**Kick-off: small DC motor for battery products**

Our customers build model cars, pumps, blowers and small tools. They want a cheap DC motor that runs straight from a 7.2 V pack through a switch, with no electronics, and reverses when its two leads are swapped. Price decides most orders. Plan for 1,000,000 a year.

**It must fit**
- A cradle bored 36.2 mm, and a plate with a 13.2 mm locating hole (chamfered 1 mm) and two M3 screws 25 mm apart, centred on the shaft. Screws may reach 5 mm past the mounting face.
- At most 65 mm behind that face, terminals included. Only the shaft may stand more than 5 mm in front of it.
- Pinions of 3.175 mm bore with a set screw. The shaft ends 13 to 20 mm in front of the face and floats endwise by 0.1 to 0.5 mm.
- Push-on receptacles for 4.8 x 0.5 mm tabs, or soldered 1.5 mm² leads. Each terminal bears 50 N, pushed or pulled.

**It must do**
- 14,000 to 18,000 rpm unloaded, and at least 0.2 N m at stall.
- Start from any position and run alike both ways.
- Take 9 A for five minutes at a time, or 5 A without a break, in dry, dusty air up to 40 °C. The supply has the fuse.
- Bear a pinion's side load, 10 mm in front of the face: 6 N running, 40 N when the drive jams.
- Weigh no more than 180 g.
- Last 50 running hours. Nobody will open it for service.

**Shop and suppliers**
We are a volume maker of small motors. We have presswork, moulding, turning, grinding, wire forming, winding, heat treatment, plating and automatic assembly. Regular suppliers cover castings, powder metal, magnets, carbon, ball bearings, fasteners, rubber parts and circuit boards.

**Design reasoning**

Positions along the shaft (z) run rearward from the mounting face.

## What the pack, pinion and cradle demand

The cradle limits the diameter and the mass limits the length. The worst loads are a jammed pinion (40 N sideways with the motor stalled), a 50 N plug, and heat at 9 A.

**1. Brushes do the switching.** A brushless motor would outlast brushes, but it needs a drive circuit, which the brief rules out. Swapped leads then reverse the motor by themselves.

**2. Two poles and three teeth.** Two teeth can stop in a dead position. Five would run more smoothly, but need five coils and five commutator segments. The commutator's gaps lie in line with the teeth and the brushes in line with the magnets, so neither direction is favoured.

## Sharing out 17.9 mm of radius

**3. A 35.8 mm can.** From outside inward: 1.0 wall, 0.05 glue, 4.85 magnet, 0.5 air gap and 11.5 core make 17.9 mm. The magnets are ferrite arcs. Rare-earth magnets could be thinner, but cost too much here.

**4. A 22 mm core.** Each extra millimetre of motor adds about 4.5 g (magnets 1.6, laminations 1.6, can 0.9, copper 0.4). Filling the permitted 65 mm would add 8 x 4.5 = 36 g to a 160 g motor and break the mass limit. The core is 44 sheets of 0.5 mm M400-50A. A solid core would heat up, because its flux goes through 267 cycles a second at 16,000 rpm.

**5. 27 turns of 0.6 mm wire on each tooth.**
- Torque constant, with 0.30 T assumed in the gap: 2 x 27 x 0.30 T x 11.5 mm x 22 mm = 4.1 mN m/A.
- Ideal speed: 7.2 V / 0.0041 = 1,756 rad/s, or 16,800 rpm. I expect about 16,000 after losses.
- Stall current is estimated at 55 A, so stall torque is 55 x 0.0041 = 0.23 N m.

The can's wall returns the flux. Half a pole's flux over the can's length gives 0.30 x 13 x 22 / (1 x 47.5) = 1.8 T, and more beside the cut-outs. The wall is magnetically full, so the gap's field must be worked out, and speed and torque tested.

## Holding brittle magnets in a thin can

**6. One drawn cup, closed by a moulded end bell.** A tube with two covers would need a second joint and lose the front bearing's one-piece seat. The DC01 cup forms the mounting face, boss and housing together. Collars 1 mm high give the M3 screws 2 mm of thread.

**7. Wings, dents and a spring locate the magnets.** Glue alone would leave their position to a jig. Four dents stop them at z = 4.2. A U-shaped wire spring pushes them apart against two lanced wings, which takes up the wide tolerance of ferrite.

## Running on oil, and setting the float last

**8. Oiled sintered-bronze bushings.** Ball bearings would carry more, but cost more. The bushings' centres are 52.2 mm apart, and the pinion's load acts 8.75 mm ahead of the front one.
- Front reaction: 6 x 60.95 / 52.2 = 7.0 N.
- Pressure: 7.0 / (3.17 x 3.8) = 0.58 MPa.
- At 16,000 rpm (2.66 m/s) this gives 1.5 MPa m/s, and at 18,000 rpm 1.7, against about 1.8 usually allowed. If wear tests fail, the front bushing must become a ball bearing.

**9. A 3.17 mm shaft of hardened 420 steel.** A jam bends it with 40 x 8.75 = 350 N mm, or 112 MPa. Stall torque adds 37 MPa of shear, which makes sqrt(112² + 3 x 37²) = 129 MPa. A knurl grips the core. The 2.5 mm flat takes the pinion's screw.

**10. A spacer sets the float.** Forward thrust goes through the spacer and a washer. Rearward thrust goes from the core through the insulator's hub and the commutator sleeve to the other washer. The spacer is pressed on last, to a gauge, so the stack's height doesn't affect the 0.3 mm float.

## Getting current onto an 8 mm commutator

**11. Brushes 3.5 mm wide and 5 mm long on the track.** A brush covers 52° and a gap 7°, so each bridging lasts 45°. The next begins 60° after the last, so the two brushes never bridge at once. At 9 A they carry 9 / 17.5 = 0.51 A/mm², above the 0.2 to 0.3 usual in long running, so their heat must be tested.

**12. Leaf springs instead of coil springs in tubes.** One bent strip guides, presses and feeds each brush. It gives about 1.8 N new, at about 460 MPa. Phosphor bronze is cheap, but beryllium copper would keep its force better when hot.

**13. Riveted, staked terminals.** Shoulders take a plug's pull and ears its push. Each pair bears on 2 x 0.8 x 0.5 = 0.8 mm² of end bell, or 63 MPa at 50 N.

## Making a million

- **Can:** blank, draw, trim, pierce, tap and plate; lance wings and dents. One wall thickness, but for the thread collars.
- **Laminations:** progressive die. Half-sheared pegs, 0.02 mm tight in the next sheet, lock the stack.
- **Segments, terminals, leaves:** stamped and formed from strip.
- **Washers:** PET, stamped.
- **Bushings:** pressed, sintered, sized and oiled; straight walls and chamfers.
- **Shaft:** headed and knurled, flat milled, tumbled, hardened, ground.
- **Spacer:** cold-headed brass, reamed.
- **Insulators (PA6), sleeve (PPS-GF40), end bell (PA6-GF30):** moulded, with draft where fits allow.
- **Retaining rings:** sawn from phenolic tube and reamed.
- **Magnet spring:** bent from wire.
- **Coil:** one enamelled wire wound on the rotor, then varnished.
- **Bought:** magnets, brushes, rivets.

## Building from both ends

1. Press the front bushing into the lanced can. Glue in the magnets, add their spring, and magnetise.
2. Press the rear bushing into the end bell. Push the brushes into their leaves, rivet the leaves to the terminals, press them in and stake the terminals.
3. Press the core onto the shaft and add both insulators.
4. Lay the segments on the sleeve, press on both rings, and press the commutator home, indexed to the teeth.
5. Wind all three teeth, fold and fuse the hooks, skim the track and balance.
6. Press on the spacer to its gauge and add the washers.
7. Hold the brushes apart with pins through the end bell and insert the rotor.
8. Pass the shaft through the front bushing, seat the end bell and bend in the can's two tabs. Test current, speed and float.

## Check against the brief

- **Cradle and plate:** met; 35.8 mm body in 36.2, 13.0 mm boss in 13.2, M3 holes 25 mm apart. The boss's 0.7 mm root radius lies within the plate's chamfer.
- **Screws reaching 5 mm:** met; they pass 0.4 mm outside the insulator's lip.
- **Length:** met; 57 mm of 65 behind the face, and the boss stands 4.5 mm of 5 in front.
- **Pinion fit:** met if the 3.17 mm shaft is ground to no more than 3.175 mm; it ends 14 mm out, within 13 to 20.
- **End float:** 0.3 mm nominal, but missed at the extremes. Scatter is estimated at 0.27 mm each way, so the spacer's gauge must be set to each lot and the final test must reject strays.
- **Mass:** met; 160 g of 180 g.
- **Speed and stall torque:** to be tested; about 16,000 rpm and 0.23 N m expected.
- **Starting, and running alike both ways:** met by the layout; speed both ways to be tested.
- **9 A and 5 A duty, 40 °C, dust:** to be tested. The motor is open, with vents and windows for cooling, which also admit dust; if that wears it out, they need screens.
- **Side load:** met in a jam: 129 MPa in the shaft, which yields above 1,000, and 3.9 MPa on the front bushing, where 14 is usual; bushing wear to be tested.
- **Terminals:** 4.8 x 0.5 mm tab and 1.8 mm lead hole met; 50 N to be tested with the plastic warm. If it yields, widen the shoulders and ears.
- **50 hours, unopened:** to be tested.
- **Price at 1,000,000 a year:** not costed.

Open before release:
- Brush force falls to 1.8 x 2.7 / 4.7 = 1.0 N after 2 mm of wear, so not all of the 4 mm of carbon is useful. Wear in 50 hours must stay under 2 mm, or the leaf must be bent further.
- The leaves carry the current themselves, and warm up. If they lose force at 9 A, they must be beryllium copper.
- The end bell's mould shuts off without draft at the two staking pockets, and will wear there. The pockets need draft.

design.py (build123d, millimetres) builds the pieces and their assembly, and ends with product, the parts list, where each made piece names the folder of its shop programs. Its other words: bodies: what moves as one, the first standing still; joins: how the copies of a body hold; joints: a tree, each at 0 in the pose drawn; flexible: thin and springy; springs: their two ends; order: each copy with the way it comes from, and how far; show: about six seconds of the product at work; stands: false if it is held, hung or bolted down; mounted: what a wall, door or bench holds; set: formed after fitting; in_place: wound, tied or threaded where it sits; yearly: how many are made in a year; spec: the ratings, loads, sizes and flows of such a product; aside: pushed off its place meanwhile; tolerances: datums, sizes and fits that matter, by piece.

FILE: design.py
"""Brushed permanent-magnet DC motor, 540 size: two poles, three teeth, 27 turns, 16,000 rpm on 7.2 V."""
from math import cos, radians, sin, tan

from build123d import *

# Pieces lie along z, from the front face rearward; +x points at the wings, and angles count from it.

# Can
CAN_R, CAN_L, WALL, CORNER_R = 17.9, 47.5, 1, 2
BORE_R = CAN_R - WALL
BOSS_D, BOSS_H, BOSS_HOLE_D, BOSS_EDGE_R, BOSS_ROOT_R = 13, 4.5, 8, 1.2, 0.7
MOUNT_D, MOUNT_SPAN = 3, 25  # 540 mounting face: 2 x M3
COLLAR_D, COLLAR_H = 4, 1  # extruded inward to carry the thread
VENT_R, VENT_W, VENT_ARC, VENT_ANGLES = 11.75, 4, 22, (45, 135, 225, 315)
INDEX_D, INDEX_AT = 2.5, (0, -14.2)
WINDOW_Z, WINDOW_L, WINDOW_W, WINDOW_R = 35, 16, 6, 2.7
WING_OUTLINE = [(2.5, 11.7), (7.5, 11.7), (7.5, 20), (4.8, 25.3), (2.5, 25.3)]  # y, z
WING_CORNERS, WING_DROP, WING_GAP = (1, 8, 1), 1.7, 0.5
WING_ROOT, WING_KINK = 8, 2  # degrees
DENT_Z, DENT_R, DENT_DEPTH, DENT_ANGLES = 4.2, 2.3, 1.3, (65, 115, 245, 295)  # two for each magnet
KEY_W, KEY_DEPTH, KEY_PLAY, KEY_YS = 2.7, 2.1, 0.3, (-5.2, 0, 5.2)
STAKE_NOTCH_W, STAKE_Z = 6.4, 43.8
STAKE_W, STAKE_TIP_R, STAKE_BEND_R = 3.4, 14.2, 0.8  # a tab in each side notch, bent over the end bell

# Magnets and their spring
MAGNET_R, MAGNET_L, MAGNET_ARC, GLUE_GAP = 12, 28, 130, 0.05
MAGNET_EDGE = 90 - MAGNET_ARC / 2
SPRING_D, SPRING_R, SPRING_LEG, SPRING_X, SPRING_Z = 1.2, 6.35, 17, -15, 13.5
SPRING_FREE = 6  # it is bent so many degrees wider than it sits

# Shaft and bushings
SHAFT_D, SHAFT_OUT, SHAFT_CHAMFER = 3.17, 14, 0.3
SHAFT_L = 70
FLAT_L, FLAT_ACROSS, FLAT_RUNOUT_R = 8, 2.5, 1
KNURL_D, CORE_BORE = 3.3, 3.2  # under the core only: the knurl's mean size; its teeth bite into the soft sheets to their roots
PRESS_BORE = 3.14  # commutator and spacer, on the ground shaft
BUSH_BORE, BUSH_L, BUSH_CHAMFER, BUSH_LEAD, BUSH_LAND = 3.19, 4.5, 0.3, 0.35, 0.15  # the bore is sized to H7; pressing in closes it by 0.005
FRONT_PRESS, REAR_PRESS = 0.06, 0.08  # mean interference in the steel seat and in the nylon one
FRONT_SEAT_D, FRONT_BUSH_Z = BOSS_D - 2 * WALL, WALL - BOSS_H
REAR_SEAT_D, REAR_BUSH_Z = 7, 48.7

# Core and its insulators
TEETH, SHEETS, SHEET_T, CORE_Z = 3, 44, 0.5, 7.2  # stacked to its height, within half a sheet
CORE_END = CORE_Z + SHEETS * SHEET_T
CORE_R, TOOTH_W, SLOT_RADII = 11.5, 4.7, (0.5, 3, 0.5)
SHOE_SEAT, SHOE_LEAN, SHOE_ARC, SHOE_TIP_R = 9.5, 22, 100, 0.3  # the shoes thicken toward the tooth, as they carry the coils at speed
PEG_R, PEG_D, PEG_H, PEG_PLAY, PEG_PRESS = 9.5, 1.5, 0.25, 0.1, 0.02  # half-sheared pegs, tight in the pits of the next sheet, lock the stack
CAP_R, CAP_T, CAP_EDGE_R, CAP_RADII, SKIRT_T, SKIRT_L = 11, 0.8, 0.7, (0.3, 2.3, 0.3), 0.7, 10.7
LIP_R, LIP_T, LIP_H, LIP_ARC, HUB_D, HUB_BORE, HUB_L = 9.7, 0.9, 3.5, 62, 4.9, 3.3, 3

# Thrust faces
END_PLAY, WASHER_D, WASHER_BORE, WASHER_T = 0.3, 6.5, 3.4, 0.5  # the washers are free on the shaft
SPACER_D, SPACER_L, SPACER_Z = 5, 2, FRONT_BUSH_Z + BUSH_L + END_PLAY / 2 + WASHER_T

# Winding
WIRE_D, ENAMEL, WIRE_GAP, WIRE_BEND_R = 0.6, 0.01, 0.1, 1.1  # the gap, copper to copper, is the enamel and the slack of the lay
WIRE_PITCH = WIRE_D + WIRE_GAP
LAYERS, FIRST_TURN_X = (8, 6, 5, 5, 3), 2.86  # 27 turns on each tooth
LEAN_L, LOOP_SIZE, STUB_L = 1.2, 2.4, 1  # a leaning corner; the loop round a tang; the cut ends, from the middle of their hook

# Commutator: its gaps lie in line with the teeth and the brushes in line with the magnets, so it runs alike both ways
TRACK_R, SEGMENT_T, SEGMENT_ARC, SEGMENT_Z, SEGMENT_END = 4, 0.5, 113, 38.5, 47.3
SLEEVE_R, SLEEVE_Z, SLEEVE_LEAD = TRACK_R - SEGMENT_T, CORE_END + HUB_L, 0.4
NOSE_D, NOSE_END = 6, 34.5  # the sleeve's nose passes under the end turns and seats on the insulator's hub, which takes the rear thrust
SLEEVE_END = REAR_BUSH_Z - END_PLAY / 2 - WASHER_T  # beyond the copper, as the rear thrust face
SEAT_H, SEAT_ARC = 0.15, 20
HOOK_W, HOOK_PLAY, HOOK_Z, HOOK_R, HOOK_LEG = 1.6, 0.2, 36.5, WIRE_D / 2, 1.5
RING_D, RING_PRESS, RING_L = 9.6, 0.06, 1
RING_ZS = (39, SEGMENT_END - RING_L)  # a ring at each end of the track; the rear one also throws off the bushing's oil

# End bell
BELL_END, SPIGOT_Z = 50, 39.5
SPIGOT_WALL, SPIGOT_LEAD, FLOOR_T, BELL_FILLET, DRAFT = 1.6, 0.5, 2, 0.4, 0.5
FLOOR_Z = BELL_END - FLOOR_T
RECESS_W, RECESS_Z, RECESS_R = 5.2, 49, 15.6
POCKET_W, POCKET_R = 3.9, 13.8
NICK_W, NICK_DEPTH, NICK_R, NICK_ANGLE = 1.4, 1.8, 15.4, 45
REAR_BOSS_D, REAR_BOSS_END, REAR_HOLE_D = 10.2, 54.5, 4.5
JIG_W, JIG_L, JIG_AT = 1.8, 4.6, (3.1, 7.7)  # for the pins that spread the brushes
POST_SIZE, POST_AT, RIB_SIZE, RIB_AT = (4.6, 3.2), (13.5, 3.4), (2.6, 1.1), (14.7, -2.1)

# Brush gear
TAB_W, TAB_T, TAB_X, TAB_END, TAB_CHAMFER = 4.8, 0.5, 13, 57, 1.2  # tab 4.8 x 0.5, DIN 46244
TAB_HOLE_D, TAB_HOLE_Z = 1.8, 53.6  # takes a soldered lead of 1.5 mm2
SHOULDER_W, SHOULDER_H, NECK_W, EAR_H, TAB_PRESS, RIVET_D = 7.4, 1, 5.8, 0.7, 0.04, 1.5
LEAF_T, LEAF_W, LEAF_BEND_R, LEAF_TIP_X = 0.2, 7.5, 2.4, -4
LEAF_FREE = 22  # bent so many degrees, 4.7 at the brush, further than it sits: 1.8 N on a new brush, 1 N after 2 of wear
BRUSH_SIZE, BRUSH_L, SHANK_SIZE, SHANK_L = (3.5, 5), 4, (2.5, 3), 1
JAW_L, JAW_BITE, JAW_SLIT, SHANK_PLAY = 0.9, 0.1, 0.4, 0.1  # two jaws of the leaf grip the shank
BRUSH_Z, BRUSH_BACK, BRUSH_LIFT = SPIGOT_Z + LEAF_W / 2, TRACK_R + BRUSH_L, 1  # lifted so far, the brushes pass the rear ring

ROLL, FLAT_ANGLE = -15, 60

UP = (Align.CENTER, Align.CENTER, Align.MIN)
OUTWARD = (Align.MIN, Align.CENTER, Align.MIN)


def polar(r, angle):
    return Vector(r * cos(radians(angle)), r * sin(radians(angle)))


def turned(*angles):
    return Locations(*[Rot(0, 0, a) for a in angles])


def sector(inner, outer, arc):
    """The face between two radii, over arc degrees."""
    with BuildSketch(mode=Mode.PRIVATE) as sketch:
        Circle(outer)
        Circle(inner, mode=Mode.SUBTRACT)
        Polygon((0, 0), *[polar(2 * outer, k * arc / 2) for k in (-1, 0, 1)], align=None, mode=Mode.INTERSECT)
    return sketch.sketch


def cup(length):
    """The can as drawn, before any hole."""
    r, b = CAN_R, BOSS_D / 2
    with BuildPart() as drawn:
        with BuildSketch(Plane.XZ):
            with BuildLine():
                outside = FilletPolyline((0, -BOSS_H), (b, -BOSS_H), (b, 0), (r, 0), (r, length), radius=(BOSS_EDGE_R, BOSS_ROOT_R, CORNER_R))
                inside = FilletPolyline((0, FRONT_BUSH_Z), (b - WALL, FRONT_BUSH_Z), (b - WALL, WALL), (BORE_R, WALL), (BORE_R, length),
                                        radius=(BOSS_EDGE_R - WALL, BOSS_ROOT_R + WALL, CORNER_R - WALL))
                Line(outside @ 0, inside @ 0)
                Line(outside @ 1, inside @ 1)
            make_face()
        revolve(axis=Axis.Z)
    return drawn.part


def vents():
    with BuildSketch(mode=Mode.PRIVATE) as sketch:
        with turned(*VENT_ANGLES):
            SlotArc(Edge.make_circle(VENT_R, start_angle=-VENT_ARC / 2, end_angle=VENT_ARC / 2), VENT_W)
    return sketch.sketch


def wing_outline():
    with BuildSketch(mode=Mode.PRIVATE) as sketch:
        with BuildLine():
            FilletPolyline(*WING_OUTLINE, radius=WING_CORNERS)
            Line(WING_OUTLINE[-1], WING_OUTLINE[0])
        make_face()
    return sketch.sketch


def wing():
    """A wing, bent in until its tip bears on the edge of a magnet."""
    with BuildPart() as lance:
        with BuildSketch():
            with BuildLine():
                way = polar(1, WING_ROOT + 90 + WING_KINK)
                arcs = [TangentArc(polar(r, WING_ROOT), polar(r - WING_DROP, MAGNET_EDGE), tangent=way) for r in (CAN_R, BORE_R)]
                Polyline(arcs[0] @ 0, polar(CAN_R - WALL / 2, WING_ROOT - WING_KINK), arcs[1] @ 0)
                Line(arcs[0] @ 1, arcs[1] @ 1)
            make_face()
        extrude(amount=CAN_L, dir=(0, 0, 1))
        with BuildSketch(Plane.YZ), Locations((-WING_GAP, 0)):
            add(wing_outline())
        extrude(amount=CAN_R + 1, mode=Mode.INTERSECT)
    return lance.part


def dent(radius):
    """Half a ball, cut off where the magnets stop."""
    with BuildPart() as half:
        with Locations((CAN_R + DENT_R - DENT_DEPTH, 0, DENT_Z)):
            Sphere(radius, arc_size2=0, align=(Align.CENTER, Align.CENTER, Align.MAX))
    return half.part


def make_can(formed=True):
    """formed=False: before it is set, with wings, dents and staking tabs still in line with the wall."""
    shell, one_wing, bulge, hollow = cup(CAN_L), wing(), dent(DENT_R + WALL), dent(DENT_R)
    with BuildPart() as can:
        add(shell)
        with Locations((0, 0, WALL)), GridLocations(MOUNT_SPAN, 0, 2, 1):
            Cylinder(COLLAR_D / 2, COLLAR_H, align=UP)
        with BuildSketch():
            Circle(BOSS_HOLE_D / 2)
            add(vents())
            with GridLocations(MOUNT_SPAN, 0, 2, 1):
                Circle(MOUNT_D / 2)
            with Locations(INDEX_AT):
                Circle(INDEX_D / 2)
        extrude(amount=BOSS_H, both=True, mode=Mode.SUBTRACT)
        with BuildSketch(Plane.YZ):
            with Locations((0, WINDOW_Z)):
                RectangleRounded(WINDOW_L, WINDOW_W, WINDOW_R)
        extrude(amount=CAN_R, both=True, mode=Mode.SUBTRACT)
        with Locations(*[(0, y, CAN_L - KEY_DEPTH) for y in KEY_YS]):
            Box(CAN_R + 1, KEY_W, KEY_DEPTH, align=OUTWARD, mode=Mode.SUBTRACT)
        with Locations((0, 0, STAKE_Z + WALL)), GridLocations((STAKE_NOTCH_W + STAKE_W) / 2, 0, 2, 1):
            Box((STAKE_NOTCH_W - STAKE_W) / 2, 2 * CAN_R, CAN_L, align=UP, mode=Mode.SUBTRACT)
        if formed:
            with BuildSketch(Plane.YZ):
                add(wing_outline())
                mirror(about=Plane.YZ)
            extrude(amount=CAN_R, mode=Mode.SUBTRACT)
            add([one_wing, one_wing.mirror(Plane.XZ)])
            with turned(*DENT_ANGLES):
                add(bulge & Solid.make_cylinder(CAN_R - WALL / 2, CAN_L))
                add(hollow, mode=Mode.SUBTRACT)
            with Locations((0, 0, STAKE_Z)):
                Box(STAKE_W, 2 * CAN_R, CAN_L, align=UP, mode=Mode.SUBTRACT)
            with BuildSketch(Plane.XZ) as tab:
                with Locations((STAKE_TIP_R, STAKE_Z)):
                    Rectangle(CAN_R - STAKE_TIP_R, WALL, align=Align.MIN)
                fillet(tab.vertices().group_by(Axis.X)[-1].sort_by(Axis.Y)[-1], STAKE_BEND_R)
            flange = revolve(axis=Axis.Z, mode=Mode.PRIVATE)
            add(flange & Box(STAKE_W, 3 * CAN_R, CAN_L, align=UP, mode=Mode.PRIVATE))
    return can.part


def bushing(outside):
    """Both ends alike, with a lead-in for the shaft and one for the seat."""
    r0, r1, lead, c, land = BUSH_BORE / 2, outside / 2, BUSH_LEAD, BUSH_CHAMFER, BUSH_LAND
    end = [(r0, lead), (r0 + land, lead), (r0 + land + lead, 0), (r1 - land - c, 0), (r1 - land, c), (r1, c)]
    with BuildPart() as bush:
        with BuildSketch(Plane.XZ):
            Polygon(*end, *[(r, BUSH_L - z) for r, z in reversed(end)], align=None)
        revolve(axis=Axis.Z)
    return bush.part


def make_front_bushing():
    return bushing(FRONT_SEAT_D + FRONT_PRESS)


def make_rear_bushing():
    return bushing(REAR_SEAT_D + REAR_PRESS)


def make_magnet():
    with BuildPart() as magnet:
        with BuildSketch():
            add(sector(MAGNET_R, BORE_R - GLUE_GAP, MAGNET_ARC))
        extrude(amount=MAGNET_L)
    return magnet.part


def make_magnet_spring():
    with BuildPart() as spring:
        with BuildLine(Plane.YZ) as path:
            Line((-SPRING_R, SPRING_LEG), (-SPRING_R, 0))
            CenterArc((0, 0), SPRING_R, 180, 180)
            Line((SPRING_R, 0), (SPRING_R, SPRING_LEG))
        with BuildSketch(Plane.XY.offset(SPRING_LEG)), Locations((0, -SPRING_R)):
            Circle(SPRING_D / 2)
        sweep(path=path.wire())
    return spring.part


def make_shaft():
    with BuildPart() as shaft:
        with Locations((0, 0, -SHAFT_OUT)):
            Cylinder(SHAFT_D / 2, SHAFT_L, align=UP)
        chamfer(shaft.edges().filter_by(GeomType.CIRCLE), SHAFT_CHAMFER)
        with Locations((0, 0, CORE_Z)):
            Cylinder(KNURL_D / 2, CORE_END - CORE_Z, align=UP)
        with BuildSketch(Plane.XZ), Locations((FLAT_ACROSS - SHAFT_D / 2, -SHAFT_OUT)):
            RectangleRounded(SHAFT_D, 2 * (FLAT_L + FLAT_RUNOUT_R), FLAT_RUNOUT_R, align=(Align.MIN, Align.CENTER))
        extrude(amount=SHAFT_D, both=True, mode=Mode.SUBTRACT)
    return shaft.part


def slots(inset, radii):
    """The slots, their walls moved in by inset. Each wall runs from the tip of one shoe, down its tooth and up the next, to the tip of that shoe."""
    y, seat, lean = TOOTH_W / 2 + inset, SHOE_SEAT - inset, radians(SHOE_LEAN)
    tip, root = polar(seat / cos(radians(SHOE_ARC / 2) - lean), SHOE_ARC / 2), Vector((seat - y * sin(lean)) / cos(lean), y)
    hub = polar(y / sin(radians(180 / TEETH)), 180 / TEETH)
    with BuildSketch(mode=Mode.PRIVATE) as slot:
        with BuildLine():
            wall = FilletPolyline(tip, root, hub, *[Vector(p.X, -p.Y).rotate(Axis.Z, 360 / TEETH) for p in (root, tip)], radius=radii)
            Polyline(wall @ 0, (wall @ 0) * 2, (wall @ 1) * 2, wall @ 1)
        make_face()
    return [slot.face().rotate(Axis.Z, k * 360 / TEETH) for k in range(TEETH)]


def lamination_outline():
    gaps = slots(0, SLOT_RADII)
    with BuildSketch(mode=Mode.PRIVATE) as star:
        Circle(CORE_R)
        add(gaps, mode=Mode.SUBTRACT)
        fillet(star.vertices().sort_by_distance((0, 0, 0))[-4 * TEETH:], SHOE_TIP_R)
    return star.sketch


def make_lamination():
    star = lamination_outline()
    with BuildPart() as lamination:
        extrude(star, SHEET_T)
        Hole(CORE_BORE / 2)
        with PolarLocations(PEG_R, TEETH):
            Cylinder(PEG_D / 2, SHEET_T + PEG_H, align=UP)
            Cylinder((PEG_D - PEG_PRESS) / 2, PEG_H, align=UP, mode=Mode.SUBTRACT)
    return lamination.part


def make_insulator():
    """An end cap. Its skirts line the slots to the middle of the core and locate it; its lips hold the end turns in."""
    bare, lined = slots(0, SLOT_RADII), slots(SKIRT_T, CAP_RADII)
    with BuildPart() as insulator:
        with BuildSketch() as cap:
            Circle(CAP_R)
            add(lined, mode=Mode.SUBTRACT)
        extrude(amount=CAP_T)
        fillet([e for e in insulator.edges().group_by(Axis.Z)[-1] if e.center().length < SHOE_SEAT], CAP_EDGE_R)
        with BuildSketch():
            add(bare)
            add(cap.sketch, mode=Mode.INTERSECT)
        extrude(amount=-SKIRT_L, taper=DRAFT)
        with BuildSketch(), PolarLocations(0, TEETH):
            add(sector(LIP_R, LIP_R + LIP_T, LIP_ARC))
        extrude(amount=LIP_H)
        Cylinder(HUB_D / 2, HUB_L, align=UP)
        Hole(HUB_BORE / 2)
        with PolarLocations(PEG_R, TEETH):
            Cylinder(PEG_D / 2 + PEG_PLAY, PEG_H + PEG_PLAY, align=UP, mode=Mode.SUBTRACT)
    return insulator.part


def coil_runs(hook_z=HOOK_Z):
    """The straight runs on one tooth: round the tang before it, out and back along the tooth layer by layer, and into the next hook at hook_z."""
    x, y, hook_r, hook = FIRST_TURN_X, TOOTH_W / 2 + SKIRT_T, TRACK_R + WIRE_D / 2, 180 / TEETH
    at = Vector(x, y + WIRE_PITCH / 2, HOOK_Z - LOOP_SIZE)
    r, side, z = at.rotate(Axis.Z, -hook)
    loop = [((hook_r, STUB_L, HOOK_Z), (hook_r, side - LOOP_SIZE, HOOK_Z)), ((r, side - LOOP_SIZE, HOOK_Z), (r, side - LOOP_SIZE, z)), ((r, side - LOOP_SIZE, z), (r, side, z))]
    runs = [[Vector(p).rotate(Axis.Z, hook) for p in run] for run in loop]
    layers = [layer for layer, turns in enumerate(LAYERS) for _ in range(turns)]
    for turn, (layer, following) in enumerate(zip(layers, [*layers[1:], layers[-1]])):
        out, next_out, feed = (layer + 0.5) * WIRE_PITCH, (following + 0.5) * WIRE_PITCH, WIRE_PITCH * (-1) ** following
        front, rear = CORE_Z - CAP_T - out, CORE_END + CAP_T + next_out
        a, b, c = Vector(x, y + out, front), Vector(x, -y - out, front), Vector(x, -y - out, rear)
        crossing = x + feed * max(0.35, 0.62 - 0.05 * turn)  # the wire feeds along at the two rear corners, and keeps clear of both leads
        runs += [(at, a), (a, b), (b, c), (Vector(crossing, -y - out, rear), Vector(crossing, y + next_out, rear))]
        x += feed
        at = Vector(x, y + next_out, rear)
    top = Vector(c.X, c.Y, hook_z)
    side = top.rotate(Axis.Z, hook).Y
    mouth, end = [Vector(hook_r, v, hook_z).rotate(Axis.Z, -hook) for v in (side, -STUB_L)]
    return [*runs[:-2], (b, top), (top, mouth), (mouth, end)]


def wire_runs():
    """One unbroken wire winds all the teeth; it ends beside its start, in the first hook."""
    runs = []
    for k in range(TEETH):
        coil = coil_runs(HOOK_Z + WIRE_PITCH * (k == TEETH - 1))
        first, *rest = [[p.rotate(Axis.Z, -k * 360 / TEETH) for p in run] for run in coil]
        runs += [(runs.pop()[0], first[1]) if runs else first, *rest]
    return runs


def make_coil():
    runs = wire_runs()
    corners = [runs[0][0]]
    for (a, b), (c, d) in zip(runs, runs[1:]):  # where two runs are out of line, the corner leans to feed the wire along
        corners += [b] if b == c else [b + (a - b).normalized() * LEAN_L, (b + c) / 2, c + (d - c).normalized() * LEAN_L]
    corners.append(runs[-1][1])
    edges, at = [], corners[0]
    for a, b, c in zip(corners, corners[1:], corners[2:]):
        before, after = (b - a).normalized(), (c - b).normalized()
        setback = WIRE_BEND_R * tan(radians(before.get_angle(after)) / 2)
        edges += [Edge.make_line(at, b - before * setback), Edge.make_tangent_arc(b - before * setback, before, b + after * setback)]
        at = b + after * setback
    with BuildPart() as coil:
        with BuildLine() as path:
            add([*edges, Edge.make_line(at, corners[-1])])
        with BuildSketch(Plane(corners[0], z_dir=corners[1] - corners[0])):
            Circle(WIRE_D / 2 + ENAMEL)
        sweep(path=path.wire())
    return coil.part


def make_sleeve():
    """Three grooves key the segments by their tangs. Each segment lies on two ribs, which have no draft."""
    with BuildPart() as sleeve:
        with BuildSketch(Plane.XY.offset(SEGMENT_Z)):
            Circle(TRACK_R)
            with PolarLocations(TRACK_R, TEETH, start_angle=180 / TEETH):
                Rectangle(TRACK_R, HOOK_W + HOOK_PLAY, mode=Mode.SUBTRACT)
            Circle(SLEEVE_R)
        extrude(amount=NOSE_END - SEGMENT_Z, taper=DRAFT)
        with BuildSketch(Plane.XY.offset(NOSE_END)):
            Circle(NOSE_D / 2)
        extrude(amount=SLEEVE_Z - NOSE_END, taper=DRAFT)
        with BuildSketch(Plane.XY.offset(SEGMENT_Z)):
            Circle(SLEEVE_R - SEAT_H)
        extrude(amount=SLEEVE_END - SEGMENT_Z, taper=DRAFT)
        with BuildSketch(Plane.XY.offset(SEGMENT_Z)), PolarLocations(0, 2 * TEETH, start_angle=90 / TEETH):
            add(sector(PRESS_BORE / 2, SLEEVE_R, SEAT_ARC))
        extrude(amount=SEGMENT_END - SEGMENT_Z)
        with Locations(Plane.XY.offset(SLEEVE_Z).location * Rot(180, 0, 0)):
            CounterSinkHole(PRESS_BORE / 2, PRESS_BORE / 2 + SLEEVE_LEAD, counter_sink_angle=60)
    return sleeve.part


def hooked_shell(fold, trim=0):
    """The segment's section, swept round the sleeve; trim is stock beyond its ends."""
    middle, arc = TRACK_R - SEGMENT_T / 2, SEGMENT_ARC + 20
    with BuildPart() as shell:
        with BuildSketch(Plane.XZ.rotated((0, 0, -arc / 2))):
            with BuildLine():
                track = Line((middle, SEGMENT_END + trim), (middle, HOOK_Z))
                bight = JernArc(track @ 1, track % 1, HOOK_R + SEGMENT_T / 2, fold)
                PolarLine(bight @ 1, HOOK_LEG + radians(180 - fold) * bight.radius + trim, direction=bight % 1)
            trace(line_width=SEGMENT_T)
        revolve(axis=Axis.Z, revolution_arc=arc)
    return shell.part

def make_segment(fold=180):
    """fold: how far the hook is bent; it stands open until the leads lie in it."""
    shell = hooked_shell(fold)
    with BuildPart() as segment:
        with BuildSketch(Plane.YZ.offset(polar(TRACK_R, SEGMENT_ARC / 2).X)):
            Rectangle(HOOK_W, SEGMENT_Z, align=(Align.CENTER, Align.MIN))
            with Locations((0, SEGMENT_Z)):
                Rectangle(2 * TRACK_R, SEGMENT_END - SEGMENT_Z, align=(Align.CENTER, Align.MIN))
        extrude(amount=CORE_R)
        add(shell, mode=Mode.INTERSECT)
    return segment.part


def ring(outside, bore, length):
    with BuildPart() as tube:
        Cylinder(outside / 2, length, align=UP)
        Hole(bore / 2)
    return tube.part


def make_retaining_ring():
    return ring(RING_D, 2 * TRACK_R - RING_PRESS, RING_L)


def make_spacer():
    return ring(SPACER_D, PRESS_BORE, SPACER_L)


def make_washer():
    return ring(WASHER_D, WASHER_BORE, WASHER_T)


def make_end_bell():
    with BuildPart() as bell:
        with Locations((0, 0, CAN_L)):
            Cylinder(CAN_R, BELL_END - CAN_L, align=UP)
        with BuildSketch(Plane.XY.offset(CAN_L)):
            Circle(BORE_R)
        extrude(amount=SPIGOT_Z - CAN_L, taper=DRAFT)
        chamfer(bell.edges().sort_by(Axis.Z)[0], SPIGOT_LEAD)
        with Locations(*[(0, y, CAN_L - KEY_DEPTH + KEY_PLAY) for y in KEY_YS]):
            Box(CAN_R + 1, KEY_W - KEY_PLAY, KEY_DEPTH, align=OUTWARD)
        Cylinder(CAN_R, BELL_END, align=UP, mode=Mode.INTERSECT)
        with BuildSketch(Plane.XY.offset(FLOOR_Z)):
            Circle(BORE_R - SPIGOT_WALL)
        extrude(amount=SPIGOT_Z - FLOOR_Z, taper=-DRAFT, mode=Mode.SUBTRACT)
        with BuildSketch(Plane.XY.offset(BELL_END)):
            Circle(REAR_BOSS_D / 2)
        extrude(amount=REAR_BOSS_END - BELL_END, taper=DRAFT)
        fillet([e for e in bell.edges() if CAN_L < e.center().Z < REAR_BOSS_END and e.is_closed and e.bounding_box().max.X < BORE_R], BELL_FILLET)
        with BuildSketch(Plane.XY.offset(FLOOR_Z)):  # a post and a rib grip each terminal
            with turned(0, 180):
                with Locations(POST_AT):
                    RectangleRounded(*POST_SIZE, BELL_FILLET)
                with Locations(RIB_AT):
                    Rectangle(*RIB_SIZE)
        extrude(amount=SPIGOT_Z - FLOOR_Z, taper=DRAFT)
        Cylinder(REAR_SEAT_D / 2, REAR_BUSH_Z + BUSH_L, align=UP, mode=Mode.SUBTRACT)
        with BuildSketch():
            Circle(REAR_HOLE_D / 2)
            with turned(0, 180), Locations(JIG_AT):
                SlotOverall(JIG_L, JIG_W, rotation=90)
        extrude(amount=REAR_BOSS_END, mode=Mode.SUBTRACT)
        with turned(0, 180):
            with Locations((TAB_X - LEAF_T, 0, SPIGOT_Z)):
                Box(TAB_T + LEAF_T, SHOULDER_W, FLOOR_Z - SPIGOT_Z, align=OUTWARD, mode=Mode.SUBTRACT)
            with Locations((TAB_X, 0, FLOOR_Z)):
                Box(TAB_T - TAB_PRESS, NECK_W, FLOOR_T, align=OUTWARD, mode=Mode.SUBTRACT)
            with Locations((RECESS_R, 0, RECESS_Z)):
                Box(CAN_R, RECESS_W, BELL_END - RECESS_Z, align=OUTWARD, mode=Mode.SUBTRACT)
        with turned(90, 270), Locations((POCKET_R, 0, STAKE_Z)):
            Box(CAN_R, POCKET_W, BELL_END, align=OUTWARD, mode=Mode.SUBTRACT)
        with turned(NICK_ANGLE, NICK_ANGLE + 180), Locations((NICK_R, 0, BELL_END - NICK_DEPTH)):
            Box(CAN_R, NICK_W, NICK_DEPTH, align=OUTWARD, mode=Mode.SUBTRACT)
    return bell.part


def make_terminal(ears_w=SHOULDER_W):
    """Two shoulders take the pull of a plug, and two ears, staked out of the neck, its push. ears_w=NECK_W: as stamped."""
    ears_end = BELL_END + EAR_H * (SHOULDER_W - TAB_W) / (ears_w - TAB_W)
    with BuildPart() as terminal:
        with BuildSketch(Plane.YZ.offset(TAB_X)) as outline:
            for width, start, end in ((TAB_W, SPIGOT_Z, TAB_END), (SHOULDER_W, FLOOR_Z - SHOULDER_H, FLOOR_Z), (NECK_W, FLOOR_Z, BELL_END), (ears_w, BELL_END, ears_end)):
                with Locations((0, start)):
                    Rectangle(width, end - start, align=(Align.CENTER, Align.MIN))
            chamfer(outline.vertices().group_by(Axis.Y)[-1], TAB_CHAMFER)
            with Locations((0, BRUSH_Z)):
                Circle(RIVET_D / 2, mode=Mode.SUBTRACT)
            with Locations((0, TAB_HOLE_Z)):
                Circle(TAB_HOLE_D / 2, mode=Mode.SUBTRACT)
        extrude(amount=TAB_T)
    return terminal.part


def leaf_corners():
    """The leaf's middle line: root, knee, tip."""
    x, y = TAB_X - LEAF_T / 2, -BRUSH_BACK - LEAF_T / 2
    return [Vector(x, TAB_W / 2), Vector(x, y), Vector(LEAF_TIP_X, y)]


def brush_seat():
    """The H-shaped hole that the brush's shank is pushed through, between two jaws."""
    w, h = SHANK_SIZE[0] - 2 * JAW_BITE, SHANK_SIZE[1] + SHANK_PLAY
    with BuildSketch(mode=Mode.PRIVATE) as sketch:
        Rectangle(w, h)
        with GridLocations(0, h - JAW_SLIT, 1, 2):
            Rectangle(w + 2 * JAW_L, JAW_SLIT)
    return sketch.sketch


def make_brush_leaf():
    with BuildPart() as leaf:
        with BuildSketch(Plane.XY.offset(SPIGOT_Z)):
            with BuildLine():
                FilletPolyline(*leaf_corners(), radius=LEAF_BEND_R + LEAF_T / 2)
            trace(line_width=LEAF_T)
        extrude(amount=LEAF_W, dir=(0, 0, 1))
        with BuildSketch(Plane.YZ), Locations((0, BRUSH_Z)):
            Circle(RIVET_D / 2)
        extrude(amount=CAN_R, mode=Mode.SUBTRACT)
        with BuildSketch(Plane.XZ), Locations((0, BRUSH_Z)):
            add(brush_seat())
        extrude(amount=CAN_R, mode=Mode.SUBTRACT)
    return leaf.part


def make_brush():
    with BuildPart() as brush:
        with BuildSketch(Plane.XZ), Locations((0, BRUSH_Z)):
            Rectangle(*BRUSH_SIZE)
        extrude(amount=BRUSH_BACK)
        with BuildSketch(Plane.XZ), Locations((0, BRUSH_Z)):
            Rectangle(*SHANK_SIZE)
        extrude(amount=BRUSH_BACK + SHANK_L)
        Cylinder(TRACK_R, CAN_L, align=UP, mode=Mode.SUBTRACT)
    return brush.part


def make_rivet():
    grip, head_d, head_h = TAB_T + LEAF_T, 2.6, 0.9
    with BuildPart() as rivet:
        with BuildSketch(Plane.XZ):
            with BuildLine():
                Polyline((head_d / 2, 0), (RIVET_D / 2, 0), (RIVET_D / 2, -grip), (head_d / 2, -grip))
                TangentArc((0, head_h), (head_d / 2, 0), tangent=(1, 0))
                TangentArc((0, -grip - head_h), (head_d / 2, -grip), tangent=(1, 0))
                Line((0, head_h), (0, -grip - head_h))
            make_face()
        revolve(axis=Axis.Z)
    return rivet.part


STATOR = Plane((0, 0, CAN_R), x_dir=(0, 0, 1), z_dir=(0, 1, 0)).location * Rot(0, 0, ROLL)
ROTOR = STATOR * Rot(0, 0, FLAT_ANGLE)
SIDES = [STATOR * Rot(0, 0, a) for a in (0, 180)]
POLES = [ROTOR * Rot(0, 0, k * 360 / TEETH) for k in range(TEETH)]

if __name__ == "__main__":
    magnet, lamination, insulator, segment, retainer = make_magnet(), make_lamination(), make_insulator(), make_segment(), make_retaining_ring()
    washer, terminal, leaf, brush, rivet = make_washer(), make_terminal(), make_brush_leaf(), make_brush(), make_rivet()
    assembly = Compound(children=[
        STATOR * make_can(),  # Can-1
        STATOR * Pos(0, 0, FRONT_BUSH_Z) * make_front_bushing(),  # Front bushing-1
        *[side * Pos(0, 0, DENT_Z) * Rot(0, 0, 90) * magnet for side in SIDES],  # Magnet
        STATOR * Pos(SPRING_X, 0, SPRING_Z) * make_magnet_spring(),  # Magnet spring-1
        ROTOR * make_shaft(),  # Shaft-1
        *[ROTOR * Pos(0, 0, CORE_Z + k * SHEET_T) * lamination for k in range(SHEETS)],  # Lamination
        ROTOR * Pos(0, 0, CORE_Z) * Rot(180, 0, 0) * insulator,  # Insulator-1
        ROTOR * Pos(0, 0, CORE_END) * insulator,  # Insulator-2
        ROTOR * make_coil(),  # Coil-1
        ROTOR * make_sleeve(),  # Commutator sleeve-1
        *[pole * Rot(0, 0, 180 / TEETH) * segment for pole in POLES],  # Commutator segment
        *[ROTOR * Pos(0, 0, z) * retainer for z in RING_ZS],  # Retaining ring
        ROTOR * Pos(0, 0, SPACER_Z) * make_spacer(),  # Spacer-1
        *[ROTOR * Pos(0, 0, z) * washer for z in (SPACER_Z - WASHER_T, SLEEVE_END)],  # Washer
        STATOR * make_end_bell(),  # End bell-1
        STATOR * Pos(0, 0, REAR_BUSH_Z) * make_rear_bushing(),  # Rear bushing-1
        *[side * terminal for side in SIDES],  # Terminal
        *[side * leaf for side in SIDES],  # Brush leaf
        *[side * brush for side in SIDES],  # Brush
        *[side * Pos(TAB_X + TAB_T, 0, BRUSH_Z) * Rot(0, 90, 0) * rivet for side in SIDES],  # Rivet
    ])


def copies(name, count):
    return [f"{name}-{k + 1}" for k in range(count)]


def put(names, way, travel):
    return {"put": names, "from": way, "travel": travel}


def point(place, *xyz):
    return list((place * Pos(*xyz)).position)


def facing(place, angle):
    return list((place * Pos(polar(1, angle))).position - place.position)


def band(d, z, under, over):
    return {"features": [{"at": [d / 2, 0, z], "size": [under, over]}]}


FRONT, REAR = [0, -1, 0], [0, 1, 0]
LAMINATIONS, SEGMENTS, RINGS = copies("Lamination", SHEETS), copies("Commutator segment", TEETH), copies("Retaining ring", 2)
SPRING_TIPS = [point(STATOR, SPRING_X, y, SPRING_Z + SPRING_LEG) for y in (-SPRING_R, SPRING_R)]
LIFTED = {f"{name}-{k}": [BRUSH_LIFT * v for v in facing(side, -90)] for k, side in enumerate(SIDES, 1) for name in ("Brush", "Brush leaf")}
ON_SHAFT = [*LAMINATIONS, "Commutator sleeve-1", "Spacer-1"]

product = {
    "name": "Brushed DC motor, 540 size",
    "yearly": 1000000,
    "pieces": {
        "Can": {"folder": "can", "material": "steel DC01", "finish": "zinc steel", "set": True},
        "Front bushing": {"folder": "front_bushing", "material": "sintered bronze", "finish": "#3d3835 bronze"},
        "Rear bushing": {"folder": "rear_bushing", "material": "sintered bronze", "finish": "#3d3835 bronze"},
        "Magnet": {"bought": "ferrite arc magnet R16.85 x R12 x 28, 130 degrees, radially oriented, unmagnetised", "material": "ferrite", "finish": "#2b2b2d plastic", "grams": 22},
        "Magnet spring": {"folder": "magnet_spring", "material": "spring steel", "finish": "blackened steel", "flexible": True},  # its own spread holds it
        "Shaft": {"folder": "shaft", "material": "stainless steel 420", "finish": "stainless steel"},
        "Lamination": {"folder": "lamination", "material": "electrical steel M400-50A", "finish": "steel"},
        "Insulator": {"folder": "insulator", "material": "PA6", "finish": "green plastic"},
        "Coil": {"folder": "coil", "material": "copper", "finish": "copper", "flexible": True},
        "Commutator sleeve": {"folder": "sleeve", "material": "PPS-GF40", "finish": "brown plastic"},
        "Commutator segment": {"folder": "segment", "material": "copper", "finish": "copper", "set": True},
        "Retaining ring": {"folder": "retaining_ring", "material": "phenolic laminate", "finish": "brown plastic"},
        "Spacer": {"folder": "spacer", "material": "brass C260", "finish": "brass"},
        "Washer": {"folder": "washer", "material": "PET", "finish": "white plastic"},
        "End bell": {"folder": "end_bell", "material": "PA6-GF30", "finish": "#dedbc0 plastic"},
        "Terminal": {"folder": "terminal", "material": "brass C260", "finish": "brass", "set": True},
        "Brush leaf": {"folder": "brush_leaf", "material": "phosphor bronze", "finish": "phosphor bronze", "flexible": True},
        "Brush": {"bought": "copper-graphite brush 3.5 x 5 x 5 with shank", "material": "graphite", "finish": "#38322e plastic", "grams": 0.3},
        "Rivet": {"bought": "RIVET 1.5x0.75", "finish": "brass"},
    },
    "bodies": {"stator": ["Can-1"], "rotor": ["Shaft-1", *ON_SHAFT, *copies("Insulator", 2), "Coil-1", *SEGMENTS, *RINGS, *copies("Washer", 2)]},
    "joins": [
        ["Front bushing-1", "Can-1", "press"], ["Rear bushing-1", "End bell-1", "press"], ["Can-1", "End bell-1", "stake"],
        *[[name, "Can-1", "glue"] for name in copies("Magnet", 2)],
        *[[sheet, following, "press"] for sheet, following in zip(LAMINATIONS, LAMINATIONS[1:])],  # pegs in pits, pressed home in the blanking die
        *[[name, "Shaft-1", "press"] for name in ON_SHAFT],
        *[[ring_name, name, "press"] for ring_name in RINGS for name in SEGMENTS],
        *[[name, "Coil-1", "stake"] for name in SEGMENTS],  # a delta; a welding current through each folded hook burns off the enamel and fuses the wire
        *[[name, "End bell-1", "stake"] for name in copies("Terminal", 2)],
        *[[f"Brush-{k}", f"Brush leaf-{k}", "press"] for k in (1, 2)],
    ],
    "joints": [{"name": "spin", "type": "hinge", "on": "stator", "moves": "rotor", "at": [0, 0, CAN_R], "axis": REAR}],
    "springs": [{"copy": "Magnet spring-1", "from": ["stator", SPRING_TIPS[0]], "to": ["stator", SPRING_TIPS[1]]}],
    "order": [
        {"put": ["Can-1"]},  # with its wings and dents already lanced
        put(["Front bushing-1"], REAR, 55), put(copies("Magnet", 2), REAR, 50),
        put(["Magnet spring-1"], REAR, 45),  # the magnets are then magnetised in the can: Magnet-1 north inward, Magnet-2 south inward
        {"group": "bell", "steps": [
            {"put": ["End bell-1"]}, put(["Rear bushing-1"], FRONT, 15),
            *[step for k, side in enumerate(SIDES, 1) for step in (
                {"group": f"brush gear {k}", "steps": [
                    {"put": [f"Brush leaf-{k}"]}, put([f"Brush-{k}"], facing(side, 90), 8),
                    put([f"Terminal-{k}"], facing(side, 0), 5), put([f"Rivet-{k}"], facing(side, 0), 5)]},
                put([f"@brush gear {k}"], FRONT, 20))],
            {"group": "rotor", "steps": [
                {"put": ["Shaft-1"]},
                {"group": "core", "steps": [{"put": LAMINATIONS[:1]}, *[put([name], REAR, 2) for name in LAMINATIONS[1:]]]},
                put(["@core"], REAR, 52),  # until its rear face stands at a gauge from the shaft's end
                put(["Insulator-1"], FRONT, 35), put(["Insulator-2"], REAR, 40),
                {"group": "commutator", "steps": [{"put": ["Commutator sleeve-1"]}, put(SEGMENTS, REAR, 15), *[put([name], REAR, 12) for name in RINGS]]},
                put(["@commutator"], REAR, 25),  # indexed to the teeth, and pressed home against the insulator's hub
                {"put": ["Coil-1"], "in_place": "wound"},
                put(["Spacer-1"], FRONT, 22),  # pressed to a gauge from the sleeve's end, which sets the end play
                put(["Washer-1"], FRONT, 20), put(["Washer-2"], REAR, 12)]},
            {**put(["@rotor"], FRONT, 20), "aside": LIFTED}]},  # jig pins hold the brushes apart meanwhile
        put(["@bell"], REAR, 65),
    ],
    "tolerances": {  # the press fits: the bushings and the can's boss are sized in their dies
        "Can": band(FRONT_SEAT_D, FRONT_BUSH_Z + BUSH_L / 3, -0.025, 0.025),
        "Front bushing": band(FRONT_SEAT_D + FRONT_PRESS, BUSH_L / 2, -0.015, 0.015),
        "End bell": band(REAR_SEAT_D, REAR_BUSH_Z + BUSH_L / 2, -0.041, 0.041),
        "Rear bushing": band(REAR_SEAT_D + REAR_PRESS, BUSH_L / 2, -0.013, 0.013),
        "Commutator segment": band(2 * TRACK_R, BRUSH_Z, -0.041, 0),  # across all three, as they lie on the sleeve
    },
    "show": [{"move": {"spin": 1800}, "seconds": 6, "steady": True}],
    "stands": False, "mounted": ["Can-1"],
    "spec": {"size": [2 * CAN_R, SHAFT_OUT + TAB_END, 2 * CAN_R], "grams": 160, "volts": 7.2, "watts": 65,  # 9 A at best efficiency, for 5 minutes at a time; 5 A without a break; the fuse belongs to the supply
             "mates": [["Can-1", "M3"], ["Can-1", "holes 25"]], "loads": [{"joint": "spin", "newton_metres": 0.23}]},
}
